Hand-over note after the visit to a pump assembly plant

Their fitters lift housings of up to 50 kg into test rigs all day, and two have hurt their backs. They want an overhead rail crane with a manipulator arm: one operator guides the part by hand, and the crane carries its weight. Other plants have the same job, so plan on 60 systems a year.

**What it must do**
- Carry 50 kg plus a 15 kg gripper, with their common centre up to 250 mm off the tool axis.
- Travel at least 10 m. Swing full circle, with the tool at least 2.3 m from the swing axis at every working height.
- Bring the tool flange from 1.0 to 2.1 m above the floor.
- Need no more than 50 N of steady push along the rails, and stop safely at the ends from 1 m/s.
- Let the operator lock the arm's swing against 50 N sideways at the tool.
- If the air supply fails, the load may sink at 0.5 m/s at most. The gripper must never open on a hanging part.

**What it meets**
- Two parallel HEA 200 beams, 13.48 m long, 1000 mm between centres, undersides 3960 mm above the floor. We order them with the crane, but the building fixes their size and place. No drilling or welding on them.
- At most 750 kg hung from the beams, without the load.
- Gripper flange ISO 9409-1-100-6-M8, pilot 63 mm, with two air ways.
- Compressed air at 6 to 7 bar, G1/2. There is no electricity at the workplace.
- A dry hall at 10 to 40 °C; fitting is done at about 20 °C.

**Money**
It should cost us no more than 20,000 euros to build, without the beams. Processes and suppliers are open.

---

**Loads at full reach**

1. **Load cases.** Load and gripper weigh 65 kg, or 640 N. With the arm straight and the load 250 mm further out, the tilt about the slew axis is about 2.7 kN m, own weight included (estimate). Carriage, arm and load move about 350 kg (estimate).

**Keeping a one-sided arm on its rails**

2. **Two rails, 1000 apart under the beams.** A single rail would take 2.7 kN m on wheels less than 60 mm apart, or over 45 kN. Two rails take it as ±2.7 kN. With half the weight, 1.7 kN, one rail carries 4.4 kN and the other is lifted by 1.0 kN.

3. **Enclosed aluminium rails.** A 100 x 190 extrusion in 6063-T6 holds track, side slots and hanger channel in one section. At 1620 m a year it earns its die. Each 13.5 m run is three lengths, spliced 300 from a hanger. With hangers every 3200, sag is under 3 mm (estimate).

4. **Four trolleys.** Each has four acetal load wheels of 90 on ball bearings. Two more wheels sit 1.5 under the chamber's roof and take the uplift. Each trolley rocks on its middle axle, so its load wheels share as the rail sags.

5. **Hangers stiff along the rail.** Flange clamps need no holes in the beams. If one hanger took an end buffer's 2.75 kN, it would see 2.75 kN x 0.815 m = 2.2 kN m. Its two clamps are tempered castings with bolts of grade 10.9 at 120 N m, and tip at about 62 kN x 25 mm = 1.55 kN m. So all ten are stiff lengthwise and share. Across the rail each stirrup swings 4 degrees to follow the gauge.

**Making 65 kg weigh nothing**

6. **Air balance.** A rope balancer lets an off-centre load tip. A counterweight 1 m behind the pivot would weigh about 165 kg, and would not suit both empty and loaded. An air cylinder changes its force with pressure and needs no electricity.

7. **Cylinder 125 x 250.** Elbow, forearm and head weigh about 31 kg. (65 + 31) kg x 9.81 x 1.475 m = 1.39 kN m, and the boom adds about 0.23. The cylinder gives 1227 N a bar on a 245 mm lever, or 301 N m a bar, so balance needs 5.4 bar. A bore of 100 would need 8.4.

8. **Tail pin 215 behind and 118 below the pivot.** The cylinder's lever falls from 245 to 218 at the top and 202 at the bottom. The load's lever falls by nearly the same share, so one pressure balances the whole stroke within about 1%.

9. **Levelling rod 150 above the boom's pivots.** It keeps the elbow upright, and the balance does not depend on where the forearm points. At the stroke's low end it pulls about 10 kN; its rod ends bear 18 kN.

**Reach, swing and height**

10. **Boom 1475, elbow offset 130, forearm 1240.** Two links reach near and far without a long stiff arm swinging over the line. The boom is a closed 160 x 80 x 3 tube, because the forearm twists it when it stands across. The forearm is a 55 x 4 tube: 640 N x 1.42 m on 7620 mm³ gives 120 MPa, before its own weight, in S355.

11. **Rails at 2900.** The boom swings from -34 to +26.5 degrees; level, it holds the flange at 1720. Carriage, column and arm take 1180 above that, so the hangers bridge 870 from beam to rail.

12. **Bearings.** The slew spindle runs in two taper bearings about 206 apart: 13 kN each. At the elbow the load lines lie about 80 apart and the tilt is about 1.05 kN m: 13 kN each. The elbow spindle, 40 with a 20 bore for hoses, sees 1.05 kN m / 5890 mm³ = 178 MPa, so it is quenched and tempered 42CrMo4. The tool swivel's load lines lie 48 apart: 160 N m gives 3.3 kN.

13. **Brakes.** The slew caliper grips a disc at radius 232: 2 x 1130 N x 0.4 x 0.232 m = 210 N m. The elbow has three 30 mm pistons on 23 bar of oil from a 4 : 1 intensifier: 3 x 1626 N x 0.4 x 0.058 m = 113 N m. Air directly on those pistons would give a quarter.

**Air and its failures**

14. A coiled 12 mm hose on a wire feeds a rotary union, so slewing is endless. Two regulators hold the empty and loaded pressures. A non-return valve at the slew spindle's foot leads to the service unit. A blocking valve traps the cylinder's air below 5.5 bar of supply, and a throttle limits sinking. Five thin hoses run inside boom, elbow and forearm. Non-return valves keep the gripper shut, and its release waits until cylinder pressure shows the part set down.

**Making sixty a year**

- Extruded: rails. Moulded over their bearings: wheels, 1440 a year.
- Investment cast: flange clamps, stirrups and rail anchors, 600 to 1200 of each.
- Laser-cut S355, welded: cross, column, boom ends and brackets. At 20,000 euros a system, machining them from solid is out. Pivot bores are reamed after welding.
- Milled 6061-T6: elbow housing, yoke, caliper and tool head. Sixty of each do not pay for casting tools. Aluminium matters at the elbow, since each kilogram there costs 0.05 bar.
- Turned: spindles, pins, hanger rods and guide rollers.
- Bought: cylinder, damper, bearings, buffers, valves, unions and fittings.

**Putting it up and keeping it running**

1. Clamp the hangers to the beams, with 120 N m on each bolt.
2. Slide anchors into the rails, splice, raise and bolt them. Level by the hanger rods, 10 either way, then lock.
3. Feed in the carriage frame from a rail end; fit stop blocks, wire and hose.
4. On the bench, set the slew bearings, then add column, boom, cylinder, elbow and forearm.
5. Run the hoses and test for leaks.
6. Lift the arm and fix the cross with sixteen M10 screws. Set both pressures, then the blocking valve.

For service, the arm comes down by those sixteen screws and the air line. The non-return valve keeps the arm's hoses under pressure with the line off, so let their air out before loosening any. Service unit and regulator knobs are reached from outside.

**Check against the brief**

- 65 kg: met, balanced at 5.4 bar. At 6.0 bar of supply it rises below full speed, which needs about 6.4. Of that the non-return valve takes about 0.2, with 380 l/min passing it (estimate).
- 250 mm off axis: met for a steady load, with 120 MPa in the forearm, before its own weight, of S355's 355, and 10 kN of 18 on the levelling rod's ends; to be load tested. For lifting all day, the welds' fatigue life has still to be calculated before release.
- Travel: met, 11.2 m.
- Reach: met, 2.60 m at the lowest point and 2.86 m level.
- Flange height: met, 0.90 to 2.38 m.
- Full circle: met; the boom's tip stays at least 28 under the rails.
- Push: about 25 N estimated; to be tested.
- End stop: 175 J against 200 J for each buffer, at no more than 2.75 kN. To be tested with the arm across, when they share unevenly. Buffers 95 long would take only 100 J each, so these are 190 long and can each stop the whole 175 J; the rail's chamber keeps them straight.
- Swing lock: met by calculation, 73 N at the slew and 91 N at the elbow. Travel and lift have no brake.
- Air failure: throttle set for 0.4 m/s; to be tested. The blocking valve closes less than 0.1 bar above the highest balance pressure, so its setting matters. The non-return valve ahead of the service unit stops air flowing back if it closes late.
- Gripper interlock: missed at the lowest stop and in the cylinder's air cushion, which reaches above 1.0 m: there the piston is only 19 mm from its end. In both places the sensed pressure falls with the part still hanging, and release is then allowed. Elsewhere to be tested. A rubber stop for the boom must replace that cushion, and a valve worked by the boom must shut off release just below 1.0 m, so no part can be let go lower. Both have to act within the piston's last 19 mm, and the valve must shut before the stop takes any weight. Their places, and the release line's way through the valve, have still to be worked out. Light parts are open too: release is allowed below 3.2 bar and the empty arm balances at 3.0, so at 0.05 bar a kilogram a part under about 4 kg could be let go hanging. We must ask for the lightest housing; if it is below that, release needs another sensor.
- Beams: met, clamped only.
- Hung mass: met, 600 to 660 kg (estimate).
- Flange, air supply, no electricity: met, with six M8 on 100, pilot 63, two air ways, a G1/2 inlet and controls worked by air alone.
- 10 to 40 °C: to be tested; by estimate it holds. An end strike 20 K from the fitting temperature puts about 1.15 kN x 0.815 m = 0.94 kN m on a hanger whose clamps tip at 1.55. With bolts of grade 8.8 at 81 N m they would tip at 1.05, with little to spare.
- Cost: not costed, so the 20,000 euros stay open until the parts and work are priced, which must come before release. Hand travel, laser-cut plate and few dedicated tools serve it.
- Elbow stop: not shown yet. The sum below leaves under a tenth to spare, on a capacity scaled from a shorter buffer. The maker must confirm it from 10 to 40 °C, or the buffers must grow. The loaded forearm brings 141 J at 90 degrees a second. With the load 250 further out, a 160 J buffer, 45 long, would hold only to about 80 degrees a second; 90 takes 160 J x (90/80)² = 203 J. So the buffers are 60 long and take 160 J x 60/45 = 213 J at the same 12 kN. In the stop's arm that gives 12 kN x 52 mm / 2560 mm³ = 244 MPa, in S355. Of its 1.68 kN m about the elbow, the yoke's six screws hold about 0.8 by friction (estimate), which leaves 13 kN to each spring pin; one shear plane bears 21. The buffers' length limits the elbow's swing to 140 degrees either way.

The model below doesn't have the boom's rubber stop and its release valve yet. Both protect people near the load, so we won't release the crane for building until they are in.

design.py (build123d, millimetres) builds the pieces and their assembly, and ends with product, the parts list, where each made piece names the folder of its shop programs. Its other words: bodies: what moves as one, the first standing still; joins: how the copies of a body hold; joints: a tree, each at 0 in the pose drawn; stops: copies that meet at the end of a range; loops: pins that close a linkage; cables: drawn only; order: each copy with the way it comes from, and how far; show: about six seconds of the product at work; stands: false if it is held, hung or bolted down; mounted: what a wall, door or bench holds; carries: the load of its use; yearly: how many are made in a year; spec: the ratings, loads, sizes and flows of such a product; drives: what moves each axis; tools: tool points with their payload. Part 1 of 4:

FILE: design.py
"""Overhead aluminium rail crane with an air-balanced manipulator arm, 50 kg load and 15 kg gripper."""

import math
from collections import namedtuple
from functools import cache

from build123d import *


LOW, HIGH = (Align.CENTER, Align.CENTER, Align.MIN), (Align.CENTER, Align.CENTER, Align.MAX)
UP, DOWN, PLUS_X, MINUS_X, PLUS_Y, MINUS_Y = (0, 0, 1), (0, 0, -1), (1, 0, 0), (-1, 0, 0), (0, 1, 0), (0, -1, 0)
SIDES = (-1, 1)
G18, G14, G12 = 9.73, 13.16, 20.96  # pipe threads G1/8, G1/4 and G1/2, ISO 228
PITCH = {5: 0.8, 6: 1, 8: 1.25, 10: 1.5, 12: 1.75, 16: 2, 24: 2, G18: 0.907, G14: 1.337, G12: 1.814}
CORE = {5: 4.2, 6: 5, 8: 6.8, 10: 8.5, 12: 10.2, 16: 14, 24: 22, G18: 8.8, G14: 11.8, G12: 19.15}
CLEAR = {5: 5.5, 6: 6.6, 8: 9, 10: 11, 12: 13.5}
LEAD = 0.5  # lead-in chamfer of bores, pins and spigots
SEAT_R = 1  # blends each spindle's bearing seat into its shoulder, inside the inner ring's corner
TIGHT = 0.02  # interference of inner rings and dowels; outer rings and needle bearings take twice as much
END_PLAY, FORK_PLAY = 0.3, 1  # on each side: of what is machined or shimmed to fit, and of what floats in a fork as welded

Drilling = namedtuple("Drilling", "at along d depth through thread thread_depth pitch sink reamed", defaults=(False, 0, 0, 0, 0, False))
Lock = namedtuple("Lock", "d outside face height slot thick tabs count key inner")  # a KM nut, then its MB tab washer


def drilled(points, along, d, depth, through=True, sink=0):
    return [Drilling(p, along, d, depth, through, sink=sink) for p in points]


def reamed(points, along, d, depth, through=True):
    return [Drilling(p, along, d, depth, through, sink=d + 2 * LEAD, reamed=True) for p in points]


def tapped(points, along, size, length, through=False, depth=0, pitch=0):
    """Threads of that length; a blind one is drilled three pitches deeper."""
    core, pitch = (size - pitch, pitch) if pitch else (CORE[size], PITCH[size])
    return [Drilling(p, along, core, depth or length + (0 if through else math.ceil(3 * pitch)), through, size, length, pitch) for p in points]


def polar(radius, degrees):
    return radius * math.cos(math.radians(degrees)), radius * math.sin(math.radians(degrees))


def ring_of(diameter, count, z, start=0):
    return [(*polar(diameter / 2, start + 360 * k / count), z) for k in range(count)]


def grid_of(dx, dy, z):
    return [(i * dx / 2, j * dy / 2, z) for i in SIDES for j in SIDES]


def on_face(points, z):
    return [(x, y, z) for x, y in points]


def eased(corners):
    """A turned section from corners (diameter, z, chamfer) as points (radius, z)."""
    plain, points = [Vector(c[0] / 2, c[1]) for c in corners], []
    for k, (corner, here) in enumerate(zip(corners, plain)):
        beside = (plain[k - 1], plain[(k + 1) % len(plain)])
        points += [here + (p - here).normalized() * corner[2] for p in beside] if len(corner) > 2 else [here]
    return [(round(p.X, 4), round(p.Y, 4)) for p in points]


# ---------------------------------------------------------------- Runway
RAIL_Z = 1180  # the rails' underside over the tool flange, with the boom level
GAUGE, HANGER_PITCH, HANGERS = 1000, 3200, 5
BEAM_L, BEAM_X, BEAM_Z = 13480, -60, RAIL_Z + 1060
BEAM_H, BEAM_W, BEAM_WEB, BEAM_FLANGE, BEAM_ROOT = 190, 200, 6.5, 10, 18  # HEA 200, EN 10365
RAIL_L, RAIL_H, RAIL_W, RAIL_WALL = 13500, 190, 100, 2.5
RAIL_MIDDLE_L = 5800  # three lengths a run, spliced 300 from a hanger
RAIL_END_L = (RAIL_L - RAIL_MIDDLE_L) / 2
TRACK_Z, ROOF_Z, CHAMBER_W, RUN_SLOT = 14, 106.5, 76, 23  # the running chamber
CHANNEL_FLOOR, CHANNEL_LIP, CHANNEL_SLOT = 161.5, 182, 26  # the hanger channel
T_SLOT_Z, T_MOUTH, T_WIDE, T_DEEP = (38, 118), 8.2, 21, 7  # for 8 mm slot nuts and 20 x 5 square nuts
T_FLOOR = RAIL_W / 2 - RAIL_WALL - T_DEEP
SIDE_GROOVE_Z, SIDE_CELLS = 70, ((51, 63), (77, 105))
SLOTS_Z, SLOT_PITCH = sum(T_SLOT_Z) / 2, T_SLOT_Z[1] - T_SLOT_Z[0]
STOP_IN, STOP_Z, STOP_BLOCK, STOP_BLOCK_Z, STOP_HOLE_D = 85, (57, 91), (40, 75, 80), 25, 12.5  # a block on two cross bolts closes each end of the chamber
STOP_X = RAIL_L / 2 - STOP_IN
STOP_BLOCK_HOLES = drilled([(0, STOP_BLOCK[1] / 2, z) for z in STOP_Z], MINUS_Y, CLEAR[12], STOP_BLOCK[1])
SPLICE_L, SPLICE_W, SPLICE_T, SPLICE_SCREWS = 180, 20, 6, (-70, -25, 25, 70)
SPLICE_HOLES = tapped([(x, 0, SPLICE_T / 2) for x in SPLICE_SCREWS], DOWN, 8, SPLICE_T, through=True)
SPLICE_PLATE = (SPLICE_L, 104, 8)  # clamps the slots' lips against the two bars behind them
SPLICE_PLATE_HOLES = [(x, s * SLOT_PITCH / 2) for x in SPLICE_SCREWS for s in SIDES]
TRACK_PINS, TRACK_PIN = [(s * 16.5, TRACK_Z / 2) for s in SIDES], (5, 40, 1, 1, 0.6)  # spring pins keep the tracks level across a splice


def track_pin_holes(x, along):
    return drilled([(x, y, z) for y, z in TRACK_PINS], along, TRACK_PIN[0], TRACK_PIN[1] / 2 + 1, through=False)


MIDDLE_RAIL_HOLES = track_pin_holes(-RAIL_MIDDLE_L / 2, PLUS_X) + track_pin_holes(RAIL_MIDDLE_L / 2, MINUS_X)
END_RAIL_HOLES = track_pin_holes(0, PLUS_X) + drilled([(RAIL_END_L - STOP_IN, RAIL_W / 2, z) for z in STOP_Z], MINUS_Y, STOP_HOLE_D, RAIL_W)

# ---------------------------------------------------------------- Air feed: a coiled hose on a wire along the near rail's inner side
WIRE_BRACKET, WIRE_BRACKET_L, WIRE_SCREW_X = (65, 130, 8), 180, 28  # an angle; it is centred between the slots, so one serves either end
WIRE_D, WIRE_OUT, WIRE_UP, WIRE_STUD = 4, 100, 72, (25, 35, 80)  # the stud's thread outside and inside the bracket's face, and its end
BULKHEAD_D, BULKHEAD_HOLE, BULKHEAD_L = 22, 23, 24
WIRE_BRACKET_HOLES = (drilled([(WIRE_SCREW_X, 0, s * SLOT_PITCH / 2) for s in SIDES], PLUS_Y, CLEAR[8], WIRE_BRACKET[2])
                      + drilled([(0, WIRE_OUT, s * WIRE_UP) for s in SIDES], PLUS_X, CLEAR[8], WIRE_BRACKET[2]) + drilled([(0, WIRE_OUT, 0)], PLUS_X, BULKHEAD_HOLE, WIRE_BRACKET[2]))
FEED_Y, FEED_D, COIL_D, COIL_TURNS = (RAIL_W - GAUGE) / 2 + WIRE_OUT, 12, 140, 40  # 17.6 m of hose for 12.9 m of reach

# ---------------------------------------------------------------- Hanger, from the beam's underside down
CROSSBAR_L, CROSSBAR_W, CROSSBAR_H, CROSSBAR_T, CROSSBAR_R, CROSSBAR_SLOT = 400, 70, 60, 4, 4, 30
POST_W, POST_WALL, POST_R, POST_L = 70, 3, 5, 582
GUSSET_W, GUSSET_H, GUSSET_T, GUSSET_TOE = 110, 125, 6, 6
FOOT_W, FOOT_T, FOOT_HOLE = 95, 8, 26
FOOT_Z = -CROSSBAR_H - POST_L - FOOT_T
CLAMP_Y, CLAMP_W, CLAMP_TOP, CLAMP_ARCH, CLAMP_R = 110, 50, 34, 14, 2  # a solid tempered casting, 20 deep at its bolt, which is of grade 10.9, on a washer of 300 HV, and tightened to 120 N m
CLAMP_OUTLINE = [(-30, BEAM_FLANGE), (-16, BEAM_FLANGE), (-10, CLAMP_ARCH), (14, CLAMP_ARCH), (22, 0), (36, 0), (38, 8), (15, CLAMP_TOP), (-14, CLAMP_TOP), (-32, 17)]
CLAMP_HOLE = drilled([(0, 0, CLAMP_TOP)], DOWN, CLEAR[12], CLAMP_TOP - CLAMP_ARCH)
CHANNEL_NUT = (52, 80, 15)  # reaches under the beam's flange and the clamp's heel, so the crossbar's lips are only squeezed
CHANNEL_NUT_HOLE = tapped([(0, 0, CHANNEL_NUT[2])], DOWN, 12, CHANNEL_NUT[2], through=True)
HANGER_PIN_Z = RAIL_Z + RAIL_H + 55 - BEAM_Z
STIRRUP_TOP, STIRRUP_WEB, STIRRUP_L, STIRRUP_W, STIRRUP_GAP, STIRRUP_EYE, STIRRUP_HOLE, STIRRUP_SEAT = 50, 8, 80, 40, 28.4, 22, 19, 25
STIRRUP_CORNER, CREST_H, CREST_L = 6, 1, 36  # the crest, round about the ball, bears on the rod's collar: the stirrup swings 4 degrees across the rail, and not along it
STIRRUP_HOLES = drilled([(0, STIRRUP_W / 2, 0)], MINUS_Y, 12.5, STIRRUP_W)
BALL_R, BALL_NUT_AF, BALL_NUT_TOP, BALL_NUT_H = 16, 24, 13, 17
BALL_Z = STIRRUP_TOP - STIRRUP_WEB + STIRRUP_SEAT / 2 - BALL_R * math.sqrt(2)  # the ball's centre in its 90 degree seat
# The rods hold the rail against lengthwise sway, as cantilevers of quenched and tempered steel; their heights count from the hanger's bolt
HANGER_ROD_L, HANGER_ROD_END, WAIST_D, WAIST_R, WAIST_RAMP = 180, 22, 20, 10, 4
HANGER_ROD_TOP = HANGER_ROD_END + HANGER_ROD_L
ROD_ROOT_D, ROD_NUT_H, LEVELLING = 24, 12, 10  # M24 x 2: turned by its collar, the rod levels the rail either way, and its lock nut is tightened to 200 N m
ROD_TIP_D, ROD_RUN_OUT = 16, 4  # M16, inside the stirrup; the ball nut is run up finger-tight and bonded on it
ROD_HEX_AF, ROD_HEX_D, ROD_HEX_H, ROD_HEX_FACE, ROD_HEX_Z = 27, 32, 15, 26, STIRRUP_TOP + CREST_H  # the collar is the bar's hexagon, its corners turned off
WAIST_FOOT, WAIST_TOP = ROD_HEX_Z + ROD_HEX_H + (ROD_HEX_D - WAIST_D) / 2, FOOT_Z - HANGER_PIN_Z - ROD_NUT_H - LEVELLING - 2
HANGER_ROD_SECTION = eased([(0, HANGER_ROD_END), (ROD_TIP_D, HANGER_ROD_END, 1.5), (ROD_TIP_D, ROD_HEX_Z), (ROD_HEX_FACE, ROD_HEX_Z), (ROD_HEX_D, ROD_HEX_Z + 2), (ROD_HEX_D, ROD_HEX_Z + ROD_HEX_H),
                            (WAIST_D, WAIST_FOOT), (WAIST_D, WAIST_TOP - WAIST_RAMP), (ROD_ROOT_D, WAIST_TOP), (ROD_ROOT_D, HANGER_ROD_TOP, 1.5), (0, HANGER_ROD_TOP)])
WELD_NUT_D, WELD_NUT_H = 45, 20  # on the foot plate, inside the post
WELD_NUT_HOLE = tapped([(0, 0, 0)], UP, ROD_ROOT_D, WELD_NUT_H, through=True)
ANCHOR_HEAD, ANCHOR_NECK, ANCHOR_ROOT, ANCHOR_EYE, ANCHOR_BOSS, ANCHOR_SCREW_X = (110, 50, 10), 18, 48, 18, 28, 42
ANCHOR_PLATE = (110, 64, 5)  # carries the set screws' thrust and the arm's uplift to the channel's walls
ANCHOR_Z = RAIL_Z + CHANNEL_LIP - BEAM_Z - HANGER_PIN_Z
ANCHOR_HOLES = drilled([(0, ANCHOR_BOSS / 2, 0)], MINUS_Y, 12.5, ANCHOR_BOSS) + tapped([(s * ANCHOR_SCREW_X, 0, ANCHOR_Z) for s in SIDES], DOWN, 8, ANCHOR_HEAD[2], through=True)

# ---------------------------------------------------------------- Trolleys and load bars, from the rail's underside
CARRIAGE_X, TROLLEY_X, AXLE_X = -735, 690, 95
WHEEL_D, WHEEL_W, WHEEL_WALL, WHEEL_WEB, WHEEL_RIBS, WHEEL_RIB, WHEEL_LIP_D, WHEEL_LIP = 90, 15, 3.5, 3, 12, 2, 31, 1
WHEEL_BEARING = (15, 35, 11, 21.4)  # 6202: bore, outside, width, inner ring
WHEEL_SHIM, ROOF_GAP = 2, 1.5  # the gap takes up the extrusion's tolerance
AXLES = [(-AXLE_X, TRACK_Z + WHEEL_D / 2), (0, ROOF_Z - WHEEL_D / 2 - ROOF_GAP), (AXLE_X, TRACK_Z + WHEEL_D / 2)]  # the middle one bears upward
CHASSIS_L, CHASSIS_W, CHASSIS_H, CHASSIS_Z = 294, 30, 60, 16
CHASSIS_SLOT, CHASSIS_SLOT_Z, CHASSIS_SLOT_END = 12.8, 38, 35  # open toward the carriage's middle
BUFFER_D, BUFFER_L, BUFFER_STUD = 63, 190, 18  # with the arm across, one alone can stop it loaded from 1 m/s, with no more than 2.75 kN
ROLLER_X, ROLLER_D, ROLLER_W, ROLLER_BORE = 135, 22, 9.8, 10.2
CHASSIS_HOLES = (reamed([(x, CHASSIS_W / 2, z) for x, z in AXLES], MINUS_Y, 15, CHASSIS_W) + tapped([(s * ROLLER_X, 0, CHASSIS_Z) for s in SIDES], UP, 8, 15)
                 + tapped([(CHASSIS_L / 2, 0, STOP_Z[0])], MINUS_X, 10, BUFFER_STUD + 3))
WHEEL_Y = CHASSIS_W / 2 + WHEEL_SHIM
CLIP_Y, CLIP_GROOVE, CLIP_SLOT, AXLE_D, AXLE_L = WHEEL_Y + WHEEL_BEARING[2], 14.3, 1.1, 15, 63  # DIN 471, 15 x 1
AXLE_SECTION = eased([(0, -AXLE_L / 2), (AXLE_D, -AXLE_L / 2, LEAD),
                      *[(d, s * y) for s in SIDES for d, y in [(AXLE_D, CLIP_Y), (CLIP_GROOVE, CLIP_Y), (CLIP_GROOVE, CLIP_Y + CLIP_SLOT), (AXLE_D, CLIP_Y + CLIP_SLOT)][::s]],
                      (AXLE_D, AXLE_L / 2, LEAD), (0, AXLE_L / 2)])
ROLLER_SECTION = eased([(ROLLER_BORE, 0), (ROLLER_D, 0), (ROLLER_D, ROLLER_W, LEAD), (ROLLER_BORE, ROLLER_W, LEAD)])
CROSS_Z = RAIL_Z - 128  # the top of the carriage
PAD_R, PAD, SADDLE, SADDLE_SCREWS = GAUGE / 2, (100, 120, 15), (100, 120, 12), (70, 84)  # each of the cross's four arms hangs on a pad
PAD_HOLES = drilled(grid_of(*SADDLE_SCREWS, PAD[2]), DOWN, CLEAR[10], PAD[2])
SADDLE_HOLES = tapped(grid_of(*SADDLE_SCREWS, SADDLE[2]), DOWN, 10, SADDLE[2], through=True)
BAR_T, BAR_LEG, BAR_SIDE_LEG, BAR_LOW, BAR_TOP, BAR_END = 12, 90, 60, 42, 100, 24
BAR_WINDOW, BAR_WINDOWS, BAR_VENT = 56, (125, 215, 305, 395), 12
BAR_FOOT = CROSS_Z + PAD[2] + SADDLE[2] - RAIL_Z
TROLLEY_ROCK = 0.75  # degrees either way on its middle axle; the wide hole round its inner axle holds the bar only if the middle one should break
BAR_HOLES = [h for (x, z), d in zip(AXLES, (19, 15.25)) for h in drilled([(s * (TROLLEY_X + x), z, BAR_T) for s in SIDES], DOWN, d, BAR_T)]
BEARER, BEARER_L = (40, 60, 5, 10), GAUGE - BAR_T  # width, height, wall and corner of the two tubes between the load bars
TOW_W, TOW_T, TOW_H = 50, 8, SLOTS_Z - BAR_FOOT - BEARER[1]

# ---------------------------------------------------------------- Carriage cross and slew bearing, from the hub's top
CROSS_R, CROSS_ROOT, CROSS_TIP, WEB_T, WEB_INSET = 730, 200, 100, 3, 2
WINDOW_FROM, WINDOW_TO = 105, 430
CHORD_W, CHORD_H, CHORD_WALL, CHORD_R = 30, 40, 4, 5
TIP_PLATE = (44, 108, 6)
HUB_D, HUB_L, HUB_BORE, HUB_PCD = 150, 252, 90, 130
CHORD_L = CROSS_R - TIP_PLATE[2] - HUB_D / 2
CHORD_SLOPE = math.degrees(math.atan2(CROSS_ROOT - CROSS_TIP, CHORD_L))
Taper = namedtuple("Taper", "bore outside width cone cup roller rollers angle lean apex reach")
SLEW_BEARING, SLEW_LOCK = Taper(65, 100, 23, 23, 17.5, 8.2, 26, 17, 15.5, -140, 156.5), Lock(65, 85, 79, 12, 7, 1.5, 92, 19, 8, 30)  # 32013, KM 13 and MB 13
SLEW_LOW, SLEW_HIGH = -236, -30  # the backs of its two inner rings
HUB_SEAT = SLEW_BEARING.outside - 2 * TIGHT
HUB_SEATS = (SLEW_LOW + SLEW_BEARING.width, SLEW_HIGH - SLEW_BEARING.width)  # the shoulders behind the outer rings
HUB_HOLES = tapped(ring_of(HUB_PCD, 4, 0, 45), DOWN, 6, 14) + tapped(ring_of(HUB_PCD, 6, -HUB_L, 30), UP, 8, 15)
COVER_T, UNION_D, UNION_H, UNION_SCREWS, UNION_SHOULDER, UNION_HOLE = 8, 34, 52, 48, 16, 8.5
COVER_HOLES = tapped(ring_of(UNION_SCREWS, 2, COVER_T), DOWN, 6, COVER_T, through=True)
UNION_Z = COVER_T + UNION_SHOULDER - 0.5  # its body rides on the rotor, and two shoulder screws keep it from turning
DISC_D, DISC_T, DISC_BORE, DISC_WINDOW, DISC_WINDOW_PCD = 510, 6, 104, 100, 285
DISC_SCREW_D, DISC_SHOULDER, DISC_HOLE = 10, 10, 10.5  # the disc floats on six shoulder screws, tightened to 28 N m, and finds its own place between the pads
DISC_Z = -HUB_L - DISC_SHOULDER
NECK_Z, NECK_D, NECK_SPIGOT, NECK_PCD, SPINDLE_TOP, SEAL_D = -322, 100, 50, 72, -12, 80
SPINDLE_FOOT, NOSE_D, NOSE_TOP = NECK_Z - 8, 32, COVER_T + 2  # the nose brings the union's hexagon above the cover, where a spanner reaches it
SLEW_SPINDLE_SECTION = eased([(CORE[G12], SPINDLE_FOOT), (NECK_SPIGOT, SPINDLE_FOOT, 1), (NECK_SPIGOT, NECK_Z), (NECK_D, NECK_Z, 1), (NECK_D, -HUB_L - 4, 2), (SEAL_D, -HUB_L - 4), (SEAL_D, SLEW_LOW, 2),
                              (SLEW_BEARING.bore + TIGHT, SLEW_LOW), (SLEW_BEARING.bore + TIGHT, SLEW_HIGH - 5), (SLEW_BEARING.bore, SLEW_HIGH - 4), (SLEW_BEARING.bore, SPINDLE_TOP, 1.5),
                              (NOSE_D, SPINDLE_TOP), (NOSE_D, NOSE_TOP, 1), (CORE[G12], NOSE_TOP)])
NECK_HOLES = tapped(ring_of(NECK_PCD, 8, NECK_Z, 22.5), UP, 12, 24)
SPINDLE_PORTS = tapped([(0, 0, NOSE_TOP)], DOWN, G12, 16, through=True) + tapped([(0, 0, SPINDLE_FOOT)], UP, G12, 16, through=True)  # the air runs through the bore
SLEW_SPINDLE_HOLES = NECK_HOLES + SPINDLE_PORTS

# ---------------------------------------------------------------- Column: x along the boom and z up, from the boom's pivot
SLEW_ANGLE, PIVOT_X, PIVOT_Z = 140, 10, RAIL_Z - 915
LINK_RISE = 150  # the levelling rod's pins over the boom's
TOP_L, TOP_W, TOP_T, TOP_R = 236, 170, 20, 25
CHEEK_TOP = CROSS_Z + NECK_Z - TOP_T - PIVOT_Z
CALIPER_Y, CALIPER_W, CALIPER_IN, CALIPER_OUT, CALIPER_H, CALIPER_SCREWS = 232, 66, 33, 55, 92, 46.5
BRAKE_BORE, PLUNGER_D, LINING_D, LINING_T, BRAKE_GAP, SLEW_GAP = 30, 29.9, 28, 4, 1, 2
CALIPER_JAW = DISC_Z + DISC_T + LINING_T + SLEW_GAP - NECK_Z
CALIPER_SLOT, CALIPER_THROAT = 18, 24
PLUNGER_TOP, PLUNGER_FOOT = DISC_Z - SLEW_GAP - LINING_T - NECK_Z, -12
PLUNGER_SECTION = eased([(0, PLUNGER_FOOT - 14), (10, PLUNGER_FOOT - 14, 1), (10, PLUNGER_FOOT - 3), (8, PLUNGER_FOOT - 3), (8, PLUNGER_FOOT),
                         (PLUNGER_D, PLUNGER_FOOT, LEAD), (PLUNGER_D, PLUNGER_TOP, LEAD), (0, PLUNGER_TOP)])
CALIPER_HOLES = tapped(grid_of(CALIPER_SCREWS, CALIPER_SCREWS, 0), UP, 6, 14)
TOP_HOLES = drilled(ring_of(NECK_PCD, 8, TOP_T, 22.5), DOWN, CLEAR[12], TOP_T) + drilled([(x, y + CALIPER_Y, z) for x, y, z in grid_of(CALIPER_SCREWS, CALIPER_SCREWS, TOP_T)], DOWN, CLEAR[6], TOP_T)
CHEEK_Y, CHEEK_T, PIN_D = 60, 12, 25
SIDE_Y, SIDE_T = CHEEK_Y + CHEEK_T, 8
SIDE_SCREWS = [(0, 225), *[(s * 42, z) for z in (152, 45, -40) for s in SIDES]]
DAMPER_EYE, DAMPER_PIVOT, DAMPER_Y = (104, 410), (250, 108), 80
DAMPER_D, DAMPER_ROD, DAMPER_EYE_PIN, DAMPER_BUSH = 40, 14, 16, (12, 14, 9, 20)  # arm and load together put 5.9 kN on it
BRAKE_HOSE = (-PIVOT_X, 383)
CHEEK_OUTLINE = [(-65, -30, 30), (50, -30, 30), (77, 30, 25), (142, 330, -40), (*DAMPER_EYE, 20), (102, CHEEK_TOP, 0), (-95, CHEEK_TOP, 0)]
CHEEK_HOLES = (reamed(on_face([(0, 0), (0, LINK_RISE)], CHEEK_T), DOWN, PIN_D, CHEEK_T) + tapped(on_face(SIDE_SCREWS, CHEEK_T), DOWN, 10, CHEEK_T, through=True)
               + tapped(on_face([DAMPER_EYE], CHEEK_T), DOWN, 12, CHEEK_T, through=True) + drilled(on_face([BRAKE_HOSE], CHEEK_T), DOWN, 10, CHEEK_T))
COLUMN_WEB, COLUMN_WEB_X = (2 * CHEEK_Y, 160, 6), (-86, 84)
CYLINDER_PIVOT, CYLINDER_PIN_D = (-563, 593), 20
SIDE_OUTLINE = [(50, -32, 32), (80, 25, 25), (93, 315, 12), (-94, 321, 6), (-110, 228, -10), (*CYLINDER_PIVOT, 48), (-160, -8, 25), (-85, -22, 42)]
SIDE_WINDOW = [(-388, 370, 17), (-226, 128, 15), (-192, 140, 15)]
SERVICE_Z, SERVICE_Y, SERVICE_X, SERVICE_SCREWS = 260, 38, (-190, -270, -352, -432), ((-230, 305), (-311, 325))
BOX_W, BOX_H, BOX_D, BOX_T, BOX_AT, LID_RIM = 350, 380, 100, 1.5, (5, 155), 16
BOX_POSTS = [(x, y) for x in (-80, 80) for y in (-140, 145)]  # from the box's middle, as are the valves
REGULATORS, REGULATOR_SCREW, SELECTOR, MANIFOLD, PORT_Z = ((-70, -60), (70, -60)), 18, (0, -60), (0, 70), 30
VALVE_SCREWS = ([(x + s * REGULATOR_SCREW, y + s * REGULATOR_SCREW) for x, y in REGULATORS for s in SIDES]
                + [(SELECTOR[0] + s * 8, SELECTOR[1] + s * 14) for s in SIDES] + [(MANIFOLD[0] + s * 38, MANIFOLD[1]) for s in SIDES])
BOX_ENTRY, BOX_ENTRY_D, BOX_GLANDS, BOX_GLAND_D = (-138, 145), 25, (MANIFOLD[1] + 13, MANIFOLD[1] - 13, -116, MANIFOLD[1] + 48), 16
BOX_HOLES = [(p, CLEAR[6]) for p in BOX_POSTS] + [(p, CLEAR[5]) for p in VALVE_SCREWS] + [(BOX_ENTRY, BOX_ENTRY_D)]
LID_W, LID_H = BOX_W + 4 * BOX_T, BOX_H + 4 * BOX_T
LID_HOLES = [((x, -y), CLEAR[6]) for x, y in BOX_POSTS] + [((x, -y), 42) for x, y in REGULATORS]
NEAR_SIDE_HOLES = (drilled(on_face(SIDE_SCREWS, 0), UP, CLEAR[10], SIDE_T, sink=22.6) + reamed(on_face([CYLINDER_PIVOT], 0), UP, CYLINDER_PIN_D, SIDE_T)
                   + tapped(on_face(SERVICE_SCREWS, 0), UP, 6, SIDE_T, through=True))
FAR_SIDE_HOLES = (drilled(on_face(SIDE_SCREWS, SIDE_T), DOWN, CLEAR[10], SIDE_T, sink=22.6) + reamed(on_face([CYLINDER_PIVOT], SIDE_T), DOWN, CYLINDER_PIN_D, SIDE_T)
                  + [h for size, spots in ((6, BOX_POSTS), (5, VALVE_SCREWS)) for h in tapped([(x + BOX_AT[0], y + BOX_AT[1], SIDE_T) for x, y in spots], DOWN, size, SIDE_T, through=True)])

# ---------------------------------------------------------------- Lift cylinder, ISO 15552, along its axis from its pivot
BORE, STROKE, CYLINDER_E, CYLINDER_CAP, CYLINDER_TG, CYLINDER_ROD, CYLINDER_WH, CYLINDER_AM, CYLINDER_KK = 125, 250, 140, 50, 110, 32, 65, 54, 27
CYLINDER_REAR, CYLINDER_L, ROD_EYE_REACH = 52, 160 + STROKE, 125
CYLINDER_FRONT = CYLINDER_REAR + CYLINDER_L
CLOSED_L = CYLINDER_FRONT + CYLINDER_WH + ROD_EYE_REACH
CYLINDER_FOOT_T, CYLINDER_SPIGOT, LUG_T, LUG_R, LUG_W = 12, 60, 15, 26, 70
LUG_Y = SIDE_Y - FORK_PLAY - 1.5 - LUG_T  # inside the flange of its bush
CYLINDER_FOOT_W = 2 * SIDE_Y - 2
LUG_HOLE = reamed([(0, 0, LUG_T)], DOWN, 23, LUG_T)
LIFT_RANGE = (-34, 26.5)  # the cylinder's cushioned ends lie just beyond; 6 mm too long, it still leaves the boom's tip 28 under the rails

# ---------------------------------------------------------------- Boom, from its pivot
BOOM_L, BOOM_H, BOOM_W, BOOM_WALL, BOOM_R, BOOM_Z, BOOM_FROM, BOOM_TO = 1475, 160, 80, 3, 6, 105, 95, 1372
TAIL_PIN, TAIL_PIN_D, TAIL_T = (-215, -118), 30, 10  # the pin is placed for an even balance through the lift
BOSS_D, NEEDLE, THRUST_WASHER = 50, (25, 32, 30), (26, 44, 1.5)  # HK 2530
SHIM = (25, 35, 1)  # chosen from 0.2 to 2 to suit the fork as welded
DIAPHRAGM_T, DIAPHRAGM_IN, DIAPHRAGM_GAP = 10, 45, 0.15  # dressed to fit, they keep the tube square when the forearm stands across the boom
ROD_WAY, BOOM_HOSE_Z, BOOM_HOSE_WAY = (36, 107, 169), 80, 24  # the levelling rod's slot in them: its width, foot and top
DIAPHRAGM_HOLE = drilled([(0, BOOM_HOSE_Z, DIAPHRAGM_T)], DOWN, BOOM_HOSE_WAY, DIAPHRAGM_T, sink=BOOM_HOSE_WAY + 4)
BOSS_SEAT = NEEDLE[1] - 2 * TIGHT
DAMPER_POSTS = [(DAMPER_PIVOT[0] + s * 44, DAMPER_PIVOT[1] + s * 20) for s in SIDES]
DAMPER_LUG_T, DAMPER_POST_L = 12, 2 * (DAMPER_Y - BOOM_W / 2 - TAIL_T)
TAIL_OUTLINE = [(*TAIL_PIN, 27), (-56, -222, -150), (290, 95, 22), (302, 150, 10), (BOOM_FROM + 10, 150, 10), (BOOM_FROM - 30, 115, -30), (-20, 30, 35)]
TAIL_HOLES = reamed(on_face([DAMPER_PIVOT], TAIL_T), DOWN, DAMPER_BUSH[1], TAIL_T) + tapped(on_face(DAMPER_POSTS, TAIL_T), DOWN, 10, TAIL_T, through=True)
TAIL_PIN_HOLE = reamed(on_face([TAIL_PIN], TAIL_T), DOWN, TAIL_PIN_D, TAIL_T)
DAMPER_LUG_HOLES = reamed(on_face([DAMPER_PIVOT], DAMPER_LUG_T), DOWN, DAMPER_BUSH[1], DAMPER_LUG_T) + drilled(on_face(DAMPER_POSTS, DAMPER_LUG_T), DOWN, CLEAR[10], DAMPER_LUG_T)
TIP_T, TIP_OUTLINE = 8, [(0, 0, 35), (BOOM_TO - BOOM_L + 25, 100, -25), (BOOM_TO - BOOM_L - 10, 150, 10), (-190, 150, 10), (-190, 42, 10)]  # from the tip pin
BRACKET_Y, BRACKET_T = 54, 10
ROOT_BOSS_L, TIP_BOSS_L = [2 * (y - SHIM[2] - THRUST_WASHER[2] - END_PLAY) for y in (CHEEK_Y, BRACKET_Y)]
ROOT_SLEEVE, TIP_SLEEVE = [(NEEDLE[1] - 0.1, 2.45, length - 2 * NEEDLE[2]) for length in (ROOT_BOSS_L, TIP_BOSS_L)]  # the needle bearings are pressed in against these
ROD_END_H, ROD_END_W, LEVEL_D, LEVEL_WALL, LEVEL_GAP = 94, 31, 30, 4, 55
LEVEL_L = BOOM_L - 2 * LEVEL_GAP
LEVEL_HOLES = tapped([(LEVEL_GAP, 0, 0)], PLUS_X, 24, 45) + tapped([(BOOM_L - LEVEL_GAP, 0, 0)], MINUS_X, 24, 45)
ROD_EYE_W = 37
# Pins and spacers: diameter, length and the thread in each end; outside, wall and length
COLUMN_PIN, TIP_PIN = (PIN_D, 2 * SIDE_Y - FORK_PLAY, 8), (PIN_D, 2 * (BRACKET_Y + BRACKET_T), 10)
TAIL_PIVOT_PIN, CYLINDER_PIN = (TAIL_PIN_D, BOOM_W + 2 * TAIL_T, 12), (CYLINDER_PIN_D, 2 * (SIDE_Y + SIDE_T), 10)
COLUMN_SPACER, TIP_SPACER = (32, 3, CHEEK_Y - ROD_END_W / 2 - FORK_PLAY), (32, 3, BRACKET_Y - ROD_END_W / 2 - FORK_PLAY)
TAIL_SPACER, DAMPER_POST = (38, 3.5, BOOM_W / 2 - ROD_EYE_W / 2 - FORK_PLAY), (25, 7, DAMPER_POST_L)


def boss_section(length, stock=0.0):
    """A pivot boss, bored through for a needle bearing in each end."""
    end, d = length / 2, BOSS_SEAT - 2 * stock
    return eased([(d, -end, LEAD + stock), (BOSS_D, -end, LEAD), (BOSS_D, end, LEAD), (d, end, LEAD + stock)])


def hub_section(stock=0.0):
    seat, (low, high) = HUB_SEAT - 2 * stock, HUB_SEATS
    return eased([(seat, -HUB_L, 1 + stock), (HUB_D, -HUB_L, 1), (HUB_D, 0, 1), (seat, 0, 1 + stock), (seat, high + stock), (HUB_BORE, high + stock), (HUB_BORE, low - stock), (seat, low - stock)])


def pin_holes(pin):
    return [h for s in SIDES for h in tapped([(0, 0, s * pin[1] / 2)], (0, 0, -s), pin[2], 22)]


# ---------------------------------------------------------------- Elbow, from the middle of the housing's underside
ELBOW_X, ELBOW_Z, ELBOW_ANGLE, ELBOW_SWING = BOOM_L + 130, -23, -33, 140
HOUSING_BACK, HOUSING_FRONT, HOUSING_W, HOUSING_H, HOUSING_BEVEL, HOUSING_BORE = 78, 55, 104, 150, 28, 60
ELBOW_BEARING, ELBOW_LOCK = Taper(40, 68, 19, 19, 14.5, 6.6, 22, 13.85, 12.35, -114.3, 126.15), Lock(40, 58, 50, 9, 6, 1.25, 62, 13, 6, 17.5)  # 32008, KM 8 and MB 8
ELBOW_LOW, ELBOW_HIGH = 10, 97  # the backs of its two inner rings
HOUSING_SEAT = ELBOW_BEARING.outside - 2 * TIGHT
PISTONS, PISTON_DEPTH = [polar(58, 180 + 34 * k) for k in (0, *SIDES)], 24  # three brake pistons hold 113 N m on the intensifier's 23 bar of oil
INTENSIFIER_D, INTENSIFIER_NOSE, INTENSIFIER_L = 44, (20, 14), 84
GALLERY_X, GALLERY_Y, GAUGE_Z, TEE_Z, HOSE_WAY_Z, HOSE_WAY_D = -48, 22, 66, 85, 126, 20
BRACKET_SCREWS = [(s * 30, z) for z in (40, 126) for s in SIDES]
DOWELS, DOWEL_D, DOWEL_L = [(-40, 62), (40, 104)], 10, 30  # they carry the forearm's moment when it stands across the boom
# The elbow's stop: a lug on the disc's rim meets a buffer on either side of an arm behind the bracket; each stops the loaded forearm from 90 degrees a second, even with the load 250 further out
TONGUE_W, TONGUE_H, STOP_ARM_T, STOP_ARM_TOP, STOP_ARM_W, STOP_ARM_GAP = 60, 13, 25, 45, 12, 3
BUMPER_D, BUMPER_END, BUMPER_L, BUMPER_THREAD, BUMPER_STUD, BUMPER_AT = 50, 44, 60, 12, 12, (-140, -43)
STOP_ARM_HOLE = tapped(on_face([BUMPER_AT], STOP_ARM_T), DOWN, BUMPER_THREAD, STOP_ARM_T, through=True)
STOP_LUG_ROOT, STOP_LUG_W, STOP_LUG_R, STOP_LUG_T = (72, 93), (80, 40), (127, 173), BUMPER_END
STOP_LUG_STEP, STOP_LUG_NECK = 5, 10  # the disc's rim lies in the step; lug and arm have fillet welds of leg 8 along both sides
STOP_LUG_HALF = [r * math.tan(math.radians(180 - ELBOW_SWING)) - (STOP_ARM_T / 2 + BUMPER_L) / math.cos(math.radians(180 - ELBOW_SWING)) for r in STOP_LUG_R]
GREASE_PLUGS, GREASE_DEPTH = [(0, 38), (0, 116), (-24, 116)], 32
HOUSING_HOLES = (drilled([(GALLERY_X, 0, PISTON_DEPTH)], UP, 8, TEE_Z - PISTON_DEPTH + 5, through=False)
                 + drilled([(GALLERY_X, s * GALLERY_Y, PISTON_DEPTH) for s in SIDES], UP, 6, GAUGE_Z - PISTON_DEPTH, through=False)
                 + reamed([(-HOUSING_BACK, y, z) for y, z in DOWELS], PLUS_X, DOWEL_D - TIGHT, 20, through=False)
                 + tapped([(-HOUSING_BACK, y, z) for y, z in BRACKET_SCREWS], PLUS_X, 10, 20)
                 + drilled([(-HOUSING_BACK, 0, HOSE_WAY_Z)], PLUS_X, HOSE_WAY_D, HOUSING_BACK - ELBOW_BEARING.outside / 2 + 4, sink=HOSE_WAY_D + 2)
                 + tapped([(-HOUSING_BACK, 0, TEE_Z)], PLUS_X, G14, 13, depth=HOUSING_BACK + GALLERY_X)
                 + tapped([(GALLERY_X, HOUSING_W / 2, GAUGE_Z)], MINUS_Y, G18, 12, depth=HOUSING_W / 2 + GALLERY_Y + 4)
                 + tapped([(x, HOUSING_W / 2, z) for x, z in GREASE_PLUGS], MINUS_Y, 10, 12, depth=GREASE_DEPTH))
BRACKET_BACK_T = 12
BRACKET_BACK_HOLES = reamed(on_face(DOWELS, BRACKET_BACK_T), DOWN, DOWEL_D, BRACKET_BACK_T)
BRACKET_END = ELBOW_X - HOUSING_BACK - BRACKET_BACK_T / 2 - BOOM_L  # from the tip pin, as is the outline
BRACKET_OUTLINE = [(0, 0, 28), (BRACKET_END, ELBOW_Z, 0), (BRACKET_END, ELBOW_Z + HOUSING_H, 0), (0, LINK_RISE, 25), (-48, 160, -15), (-98, 135, 10), (-98, 62, 10)]
BRACKET_HOLES = reamed(on_face([(0, 0), (0, LINK_RISE)], BRACKET_T), DOWN, PIN_D, BRACKET_T)
ELBOW_DISC_D, ELBOW_DISC_T, ELBOW_DISC_TOP, ELBOW_FLANGE_D, ELBOW_FLANGE_T, ELBOW_SPIGOT, ELBOW_PCD, ELBOW_BORE = 185, 8, -18, 84, 14, 30, 66, 20
ELBOW_NECK, ELBOW_SPINDLE_TOP = 50, ELBOW_HIGH + 13  # the spindle is turned from quenched and tempered bar
ELBOW_SPINDLE_SECTION = eased([(ELBOW_BORE, ELBOW_DISC_TOP - 16, 1), (ELBOW_SPIGOT - 0.05, ELBOW_DISC_TOP - 16, 1), (ELBOW_SPIGOT - 0.05, ELBOW_DISC_TOP), (ELBOW_FLANGE_D, ELBOW_DISC_TOP, LEAD),
                               (ELBOW_FLANGE_D, ELBOW_DISC_TOP + ELBOW_FLANGE_T, LEAD), (ELBOW_NECK, ELBOW_DISC_TOP + ELBOW_FLANGE_T), (ELBOW_NECK, ELBOW_LOW, 1),
                               (ELBOW_BEARING.bore + TIGHT, ELBOW_LOW), (ELBOW_BEARING.bore + TIGHT, ELBOW_HIGH - 5), (ELBOW_BEARING.bore, ELBOW_HIGH - 4),
                               (ELBOW_BEARING.bore, ELBOW_SPINDLE_TOP, 1), (ELBOW_BORE, ELBOW_SPINDLE_TOP, 2)])
YOKE_PIN = (8, 40, 1.5, 1.8, 0.96)  # two spring pins carry the brake's and the stop's torque through yoke, disc and spindle


def yoke_pin_holes(z, depth):
    return drilled(ring_of(ELBOW_PCD, 2, z, 90), UP, YOKE_PIN[0], depth)


ELBOW_SPINDLE_HOLES = tapped(ring_of(ELBOW_PCD, 6, ELBOW_DISC_TOP), UP, 10, ELBOW_FLANGE_T, through=True) + yoke_pin_holes(ELBOW_DISC_TOP, ELBOW_FLANGE_T)
ELBOW_DISC_HOLES = yoke_pin_holes(0, ELBOW_DISC_T)
PISTON_FOOT, PISTON_RING_Z, PISTON_GROOVE = ELBOW_DISC_TOP + BRAKE_GAP + LINING_T, 16, (25.8, 3.4)  # for an O-ring 25 x 2.5
PISTON_SECTION = eased([(0, PISTON_FOOT), (PLUNGER_D, PISTON_FOOT), (PLUNGER_D, PISTON_RING_Z - PISTON_GROOVE[1] / 2), (PISTON_GROOVE[0], PISTON_RING_Z - PISTON_GROOVE[1] / 2),
                        (PISTON_GROOVE[0], PISTON_RING_Z + PISTON_GROOVE[1] / 2), (PLUNGER_D, PISTON_RING_Z + PISTON_GROOVE[1] / 2), (PLUNGER_D, PISTON_DEPTH, 1), (0, PISTON_DEPTH)])

# ---------------------------------------------------------------- Forearm, from the tube's middle on the elbow axis
FOREARM_L, FOREARM_D, FOREARM_WALL, FOREARM_TAIL, FOREARM_Z = 1240, 55, 4, 108, -122
YOKE_L, YOKE_W, YOKE_WALL, YOKE_SPLIT, YOKE_SCREW_Y, YOKE_CAP_H = 134, 100, 22, 1, 39, 42
YOKE_TOP, YOKE_LEG_X = ELBOW_DISC_TOP - ELBOW_DISC_T - FOREARM_Z, (YOKE_L - YOKE_WALL) / 2
YOKE_TOP_HOLES = drilled(ring_of(ELBOW_PCD, 6, YOKE_TOP - YOKE_WALL), UP, CLEAR[10], YOKE_WALL) + yoke_pin_holes(YOKE_TOP - YOKE_WALL, YOKE_WALL)
YOKE_LEG_HOLES = tapped(grid_of(2 * YOKE_LEG_X, 2 * YOKE_SCREW_Y, YOKE_SPLIT), UP, 10, 24)
YOKE_CAP_HOLES = drilled([(s * YOKE_SCREW_Y, -YOKE_CAP_H, YOKE_WALL / 2) for s in SIDES], PLUS_Y, CLEAR[10], YOKE_CAP_H - YOKE_SPLIT)
HOSE_BUSH = (22, 17, 10)  # hole, bore and length; it keeps the hoses, which twist with the elbow, off the tube's edge
FOREARM_HOLE = drilled([(0, 0, FOREARM_D / 2)], DOWN, HOSE_BUSH[0], FOREARM_WALL + 4)
HEAD_L, HEAD_W, HEAD_H, HEAD_EDGE, HEAD_WINDOW, HEAD_WINDOW_Z, HEAD_WINDOW_R = 110, 80, 150, 4, (64, 81), 4.5, 9
HEAD_PLATE, HEAD_SCREWS, HEAD_WAY_D, HEAD_WAY_Z = (90, 140, 10), (56, 110), 25, 8
FOREARM_END = FOREARM_L - HEAD_L / 2 - HEAD_PLATE[2]
SOCKET_D, SOCKET_L, COLLAR_D, COLLAR_L = 72, 115, 84, 25
SOCKET_SECTION = eased([(FOREARM_D + 0.3, 0), (SOCKET_D, 0), (SOCKET_D, SOCKET_L - COLLAR_L), (COLLAR_D, SOCKET_L - COLLAR_L, 1), (COLLAR_D, SOCKET_L, 4), (FOREARM_D + 0.3, SOCKET_L, 1)])

# ---------------------------------------------------------------- Tool swivel, from the head's middle
# Two angular contact bearings 7205 stand back to back, their load lines 48 apart: the rated load may hang 300 off the axis
TOOL_BEARING, TOOL_BEARING_Z, TOOL_LIP_D, TOOL_LOCK = (25, 52, 15, 33.6), -70, 44, Lock(25, 38, 32, 7, 5, 1.25, 42, 13, 5, 10.5)  # KM 5 and MB 5
TOOL_BEARING_CORNER = 1  # of a 7205's inner ring, ISO 15
TOOL_SEAT_TOP = TOOL_BEARING_Z + 2 * TOOL_BEARING[2]
CAP_D, CAP_Z, CAP_PCD, INDEX_Z, INDEX_TRAVEL, INDEX_THREAD = 80, -98, 65, -88, 6, 19
CAP_GAP = 1  # the cap's flange stands clear of the head, so its spigot clamps the outer rings
CAP_TOP = -HEAD_H / 2 - CAP_GAP
FLANGE_D, FLANGE_T, FLANGE_Z, FLANGE_PCD, FLANGE_PILOT = 125, 14, -120, 100, 63  # ISO 9409-1-100-6-M8
TOOL_NECK, TOOL_TOP = 40, TOOL_SEAT_TOP + 12

VALVE_BLOCK_SCREWS, VALVE_BLOCK_T = [(-43, -15), (43, 25)], 30
TOOL_WAYS, TOOL_PLUG, SWIVEL_PORT_Z = [(0, s * 6) for s in SIDES], (6, 8), TOOL_TOP + 13  # air to the gripper, and its signal back
SWIVEL_SCREWS = drilled([(HEAD_L / 2, s * 7, SWIVEL_PORT_Z) for s in SIDES], MINUS_X, CLEAR[5], (HEAD_L - HEAD_WINDOW[0]) / 2)
HEAD_HOLES = (tapped(ring_of(CAP_PCD, 4, -HEAD_H / 2, 45), UP, 6, 14) + tapped([(-HEAD_L / 2, y, z) for y, z, _ in grid_of(*HEAD_SCREWS, 0)], PLUS_X, 8, 18)
              + drilled([(-HEAD_L / 2, 0, HEAD_WAY_Z)], PLUS_X, HEAD_WAY_D, (HEAD_L - HEAD_WINDOW[0]) / 2, sink=HEAD_WAY_D + 2) + SWIVEL_SCREWS
              + tapped([(x, -HEAD_W / 2, z) for x, z in VALVE_BLOCK_SCREWS], PLUS_Y, 5, 12))
CAP_SECTION = eased([(TOOL_NECK + 1, CAP_Z, LEAD), (CAP_D, CAP_Z, 1), (CAP_D, CAP_TOP, LEAD), (TOOL_BEARING[1] - 0.05, CAP_TOP), (TOOL_BEARING[1] - 0.05, TOOL_BEARING_Z, LEAD),
                     (TOOL_LIP_D, TOOL_BEARING_Z), (TOOL_LIP_D, TOOL_BEARING_Z - 2), (TOOL_NECK + 1, TOOL_BEARING_Z - 2)])
CAP_HOLES = drilled(ring_of(CAP_PCD, 4, CAP_Z, 45), UP, CLEAR[6], CAP_TOP - CAP_Z) + tapped([(-CAP_D / 2, 0, INDEX_Z)], PLUS_X, 12, 21, through=True, pitch=1.5)
TOOL_SPINDLE_SECTION = eased([(0, FLANGE_Z + 6), (FLANGE_PILOT, FLANGE_Z + 6), (FLANGE_PILOT, FLANGE_Z, LEAD), (FLANGE_D, FLANGE_Z, 1), (FLANGE_D, FLANGE_Z + FLANGE_T, 3),
                              (TOOL_NECK, FLANGE_Z + FLANGE_T), (TOOL_NECK, TOOL_BEARING_Z - 4, 1), (32, TOOL_BEARING_Z - 4), (32, TOOL_BEARING_Z, LEAD),
                              (TOOL_BEARING[0], TOOL_BEARING_Z), (TOOL_BEARING[0], TOOL_TOP, 1), (4, TOOL_TOP), (0, TOOL_TOP - 2)])
TOOL_WAY_L = (TOOL_TOP - FLANGE_Z - 6) / 2 + 1  # drilled from both ends
TOOL_SPINDLE_HOLES = (tapped(ring_of(FLANGE_PCD, 6, FLANGE_Z, 30), UP, 8, FLANGE_T, through=True) + reamed([(FLANGE_PCD / 2, 0, FLANGE_Z)], UP, 8, FLANGE_T)
                      + reamed(on_face(TOOL_WAYS, TOOL_TOP), DOWN, *TOOL_PLUG, through=False) + drilled(on_face(TOOL_WAYS, TOOL_TOP), DOWN, CORE[5], TOOL_WAY_L, through=False)
                      + tapped(on_face(TOOL_WAYS, FLANGE_Z + 6), UP, 5, 8, depth=TOOL_WAY_L)
                      + [h for a in range(0, 360, 90) for h in drilled([(*polar(TOOL_NECK / 2, a), INDEX_Z)], (*polar(-1, a), 0), 6.2, 7, through=False)])


# ---------------------------------------------------------------- Sketches and features that many pieces use
def belt(circles):
    """The outline that runs counter-clockwise round circles (x, y, r): r 0 is a corner, a negative r a hollow."""
    runs, edges = [], []
    for (x0, y0, r0), (x1, y1, r1) in zip(circles, circles[1:] + circles[:1]):
        heading = math.atan2(y1 - y0, x1 - x0) + math.asin((r0 - r1) / math.dist((x0, y0), (x1, y1)))
        out = Vector(math.sin(heading), -math.cos(heading))
        runs.append((Vector(x0, y0) + out * r0, Vector(x1, y1) + out * r1))
    for (start, end), (following, _) in zip(runs, runs[1:] + runs[:1]):
        edges.append(Edge.make_line(start, end))
        if (following - end).length > 1e-6:
            edges.append(Edge.make_tangent_arc(end, end - start, following))
    return Face(Wire(edges))


def figure(points):
    return Face(Wire.make_polygon(points))


def half_section(points):
    """Points (radius, z) as a face to revolve about Z."""
    return figure([(r, 0, z) for r, z in points])


def both_sides(half):
    return half + [(-y, z) for y, z in reversed(half) if y]


def drill(holes):
    """Cuts the holes from the piece that is being built; a blind one ends in the drill's point."""
    tools = []
    for h in holes:
        r, mouth = h.d / 2, max(h.d, h.thread) / 2
        points = [(0, 0), *([(h.sink / 2, 0), (mouth, h.sink / 2 - mouth)] if h.sink else [(mouth, 0)])]
        points += [(mouth, h.thread_depth), (r, h.thread_depth)] if 0 < h.thread_depth < h.depth else []
        points += [(points[-1][0], h.depth), (0, h.depth + (0 if h.through else 0.3 * h.d))]
        tools.append(Plane(h.at, z_dir=h.along).location * Solid.revolve(half_section(points), 360, Axis.Z))
    add(tools, mode=Mode.SUBTRACT)


def turned(section, holes=()):
    with BuildPart() as piece:
        revolve(half_section(section), Axis.Z)
        if holes:
            drill(holes)
    return piece.part


def keyway(lock, seat):
    """The floor of the keyway for a tab washer that lies at that height."""
    with BuildSketch(Plane.YZ.offset(lock.inner - 0.5)) as floor:
        with Locations((0, seat + lock.height)):
            SlotCenterToCenter(2 * lock.height + 1, lock.key + 1, rotation=90)
    return floor.sketch


def spindle(section, shoulder, holes, lock, seat):
    with BuildPart() as piece:
        revolve(half_section(section), Axis.Z)
        fillet(piece.edges().filter_by(GeomType.CIRCLE).filter_by_position(Axis.Z, shoulder - 0.1, shoulder + 0.1).sort_by(SortBy.RADIUS)[0], SEAT_R)
        extrude(keyway(lock, seat), amount=lock.key, mode=Mode.SUBTRACT)
        drill(holes)
    return piece.part


def tube(outside, wall, length):
    with BuildPart() as piece:
        with BuildSketch():
            Circle(outside / 2)
            Circle(outside / 2 - wall, mode=Mode.SUBTRACT)
        extrude(amount=length)
    return piece.part


def box_section(width, height, wall, radius):
    with BuildSketch() as section:
        RectangleRounded(width, height, radius)
        RectangleRounded(width - 2 * wall, height - 2 * wall, radius - wall, mode=Mode.SUBTRACT)
    return section.sketch


def oblong(size, corner, holes=()):
    with BuildPart() as plate:
        with BuildSketch():
            RectangleRounded(size[0], size[1], corner)
        extrude(amount=size[2])
        if holes:
            drill(holes)
    return plate.part


# ---------------------------------------------------------------- Runway
def rail_outlines():
    """The extrusion's outline and its closed cells, as points (y, z)."""
    side, skin, chamber, mouth, wide = RAIL_W / 2, RAIL_W / 2 - RAIL_WALL, CHAMBER_W / 2, T_MOUTH / 2, T_WIDE / 2
    t_slot = [(side, mouth), (skin, mouth), (skin, wide), (T_FLOOR, wide), (T_FLOOR, -wide), (skin, -wide), (skin, -mouth), (side, -mouth)]
    lower, upper = [[(y, z + middle) for y, z in t_slot] for middle in T_SLOT_Z]
    top = [(0, CHANNEL_FLOOR), (34.5, CHANNEL_FLOOR), (28.5, CHANNEL_LIP), (CHANNEL_SLOT / 2, CHANNEL_LIP), (CHANNEL_SLOT / 2, RAIL_H), (33, RAIL_H), (42, 150), (42, 135), (side, 130.5)]
    groove = [(side, SIDE_GROOVE_Z + 5), (side - 5, SIDE_GROOVE_Z + 3), (side - 5, SIDE_GROOVE_Z - 3), (side, SIDE_GROOVE_Z - 5)]
    lip = [(side, 25.5), (41, 23), (39, 7.5), (24, 7.5), (21, 6), (24, 4.5), (35, 3.5), (35, 0), (RUN_SLOT / 2, 0), (RUN_SLOT / 2, TRACK_Z), (35, TRACK_Z), (chamber, 24)]
    above = ROOF_Z + RAIL_WALL
    roof = [(chamber, ROOF_Z), (mouth, ROOF_Z), (mouth, above), (wide, above), (wide, above + T_DEEP), (0, above + T_DEEP)]
    cell = [(wide + RAIL_WALL, above + T_DEEP + RAIL_WALL), (wide + RAIL_WALL, above), (chamber, above), (chamber, 148), (35, CHANNEL_FLOOR - RAIL_WALL)]
    walls = [[(s * T_FLOOR, z0), (s * skin, z0), (s * skin, z1), (s * T_FLOOR, z1)] for s in SIDES for z0, z1 in SIDE_CELLS]
    return both_sides(top + upper + groove + lower + lip + roof), [both_sides(cell), *walls]


def rail_section():
    outline, cells = rail_outlines()
    return Plane.YZ * Face(Wire.make_polygon(outline), [Wire.make_polygon(cell) for cell in cells])


def make_middle_rail():
    with BuildPart() as rail:
        extrude(rail_section(), amount=RAIL_MIDDLE_L / 2, both=True)
        drill(MIDDLE_RAIL_HOLES)
    return rail.part


def make_end_rail():
    with BuildPart() as rail:
        extrude(rail_section(), amount=RAIL_END_L, dir=PLUS_X)
        drill(END_RAIL_HOLES)
    return rail.part


def make_splice_bar():
    with BuildPart() as bar:
        Box(SPLICE_L, SPLICE_W, SPLICE_T)
        drill(SPLICE_HOLES)
    return bar.part


def make_splice_plate():
    with BuildPart() as plate:
        with BuildSketch():
            RectangleRounded(*SPLICE_PLATE[:2], 6)
            with Locations(*SPLICE_PLATE_HOLES):
                Circle(CLEAR[8] / 2, mode=Mode.SUBTRACT)
        extrude(amount=SPLICE_PLATE[2])
    return plate.part


def make_stop_block():
    with BuildPart() as block:
        with Locations((0, 0, STOP_BLOCK_Z)):
            Box(*STOP_BLOCK, align=LOW)
        drill(STOP_BLOCK_HOLES)
    return block.part


def make_wire_bracket():
    foot, reach, wall = WIRE_BRACKET
    with BuildPart() as bracket:
        with BuildSketch():
            Polygon((0, 0), (foot, 0), (foot, wall), (wall, wall), (wall, reach), (0, reach), align=None)
        extrude(amount=WIRE_BRACKET_L / 2, both=True)
        drill(WIRE_BRACKET_HOLES)
    return bracket.part


# ---------------------------------------------------------------- Hanger
def make_crossbar():
    with BuildPart() as bar:
        with BuildSketch(Plane.XZ):
            with Locations((0, -CROSSBAR_H / 2)):
                add(box_section(CROSSBAR_W, CROSSBAR_H, CROSSBAR_T, CROSSBAR_R + CROSSBAR_T))
            Rectangle(CROSSBAR_SLOT, 4 * CROSSBAR_T, mode=Mode.SUBTRACT)
        extrude(amount=CROSSBAR_L / 2, both=True)
    return bar.part


def make_post():
    with BuildPart() as post:
        extrude(box_section(POST_W, POST_W, POST_WALL, POST_R), amount=POST_L)
    return post.part


def make_gusset():
    with BuildPart() as gusset:
        with BuildSketch():
            Polygon((0, 0), (0, -GUSSET_H), (GUSSET_TOE, -GUSSET_H), (GUSSET_W, -GUSSET_TOE), (GUSSET_W, 0), align=None)
        extrude(amount=GUSSET_T)
    return gusset.part


def make_foot_plate():
    with BuildPart() as foot:
        with BuildSketch():
            RectangleRounded(FOOT_W, FOOT_W, 4)
            Circle(FOOT_HOLE / 2, mode=Mode.SUBTRACT)
        extrude(amount=FOOT_T)
    return foot.part


def make_weld_nut():
    with BuildPart() as nut:
        Cylinder(WELD_NUT_D / 2, WELD_NUT_H, align=LOW)
        drill(WELD_NUT_HOLE)
    return nut.part


def hanger_rod_outline():
    """The rod's half section as (radius, z), with a blend at each end of its waist."""
    with BuildSketch() as outline:
        Polygon(*HANGER_ROD_SECTION, align=None)
        fillet([v for v in outline.vertices() if math.isclose(v.X, WAIST_D / 2)], WAIST_R)
    return outline.sketch


def make_hanger_rod():
    with BuildPart() as rod:
        revolve(Plane.XZ * hanger_rod_outline(), Axis.Z)
        extrude(hexagon(ROD_HEX_AF), amount=HANGER_ROD_TOP, mode=Mode.INTERSECT)
    return rod.part


@cache
def clamp_casting():
    """An arch whose nose bears on the beam's flange and whose heel stands on the crossbar."""
    with BuildPart() as clamp:
        with BuildSketch(Plane.YZ) as arch:
            Polygon(*CLAMP_OUTLINE, align=None)
            fillet(arch.vertices(), CLAMP_R)
        extrude(amount=CLAMP_W / 2, both=True)
    return clamp.part


def make_flange_clamp():
    with BuildPart() as clamp:
        add(clamp_casting())
        drill(CLAMP_HOLE)
    return clamp.part


def make_channel_nut():
    return oblong(CHANNEL_NUT, 4, CHANNEL_NUT_HOLE)


@cache
def stirrup_casting():
    with BuildPart() as stirrup:
        shoulder = [(s * (STIRRUP_L / 2 - STIRRUP_CORNER), STIRRUP_TOP - STIRRUP_CORNER, STIRRUP_CORNER) for s in (1, -1)]
        extrude(Plane.XZ * belt([(0, 0, STIRRUP_EYE), *shoulder]), amount=STIRRUP_W / 2, both=True)
        with BuildSketch(Plane.YZ):
            with Locations((0, STIRRUP_TOP - STIRRUP_WEB)):
                RectangleRounded(STIRRUP_GAP, 2 * STIRRUP_TOP, 1, align=(Align.CENTER, Align.MAX))
        extrude(amount=STIRRUP_L, both=True, mode=Mode.SUBTRACT)
        with BuildSketch(Plane.YZ):
            with Locations((0, BALL_Z)):
                Circle(STIRRUP_TOP + CREST_H - BALL_Z)
            split(bisect_by=Plane.ZX.offset(STIRRUP_TOP))
        extrude(amount=CREST_L / 2, both=True)
        drill(drilled([(0, 0, STIRRUP_TOP - STIRRUP_WEB)], UP, STIRRUP_HOLE, STIRRUP_WEB + CREST_H, sink=STIRRUP_SEAT))  # the ball nut's seat
    return stirrup.part


def make_stirrup():
    with BuildPart() as stirrup:
        add(stirrup_casting())
        drill(STIRRUP_HOLES)
    return stirrup.part
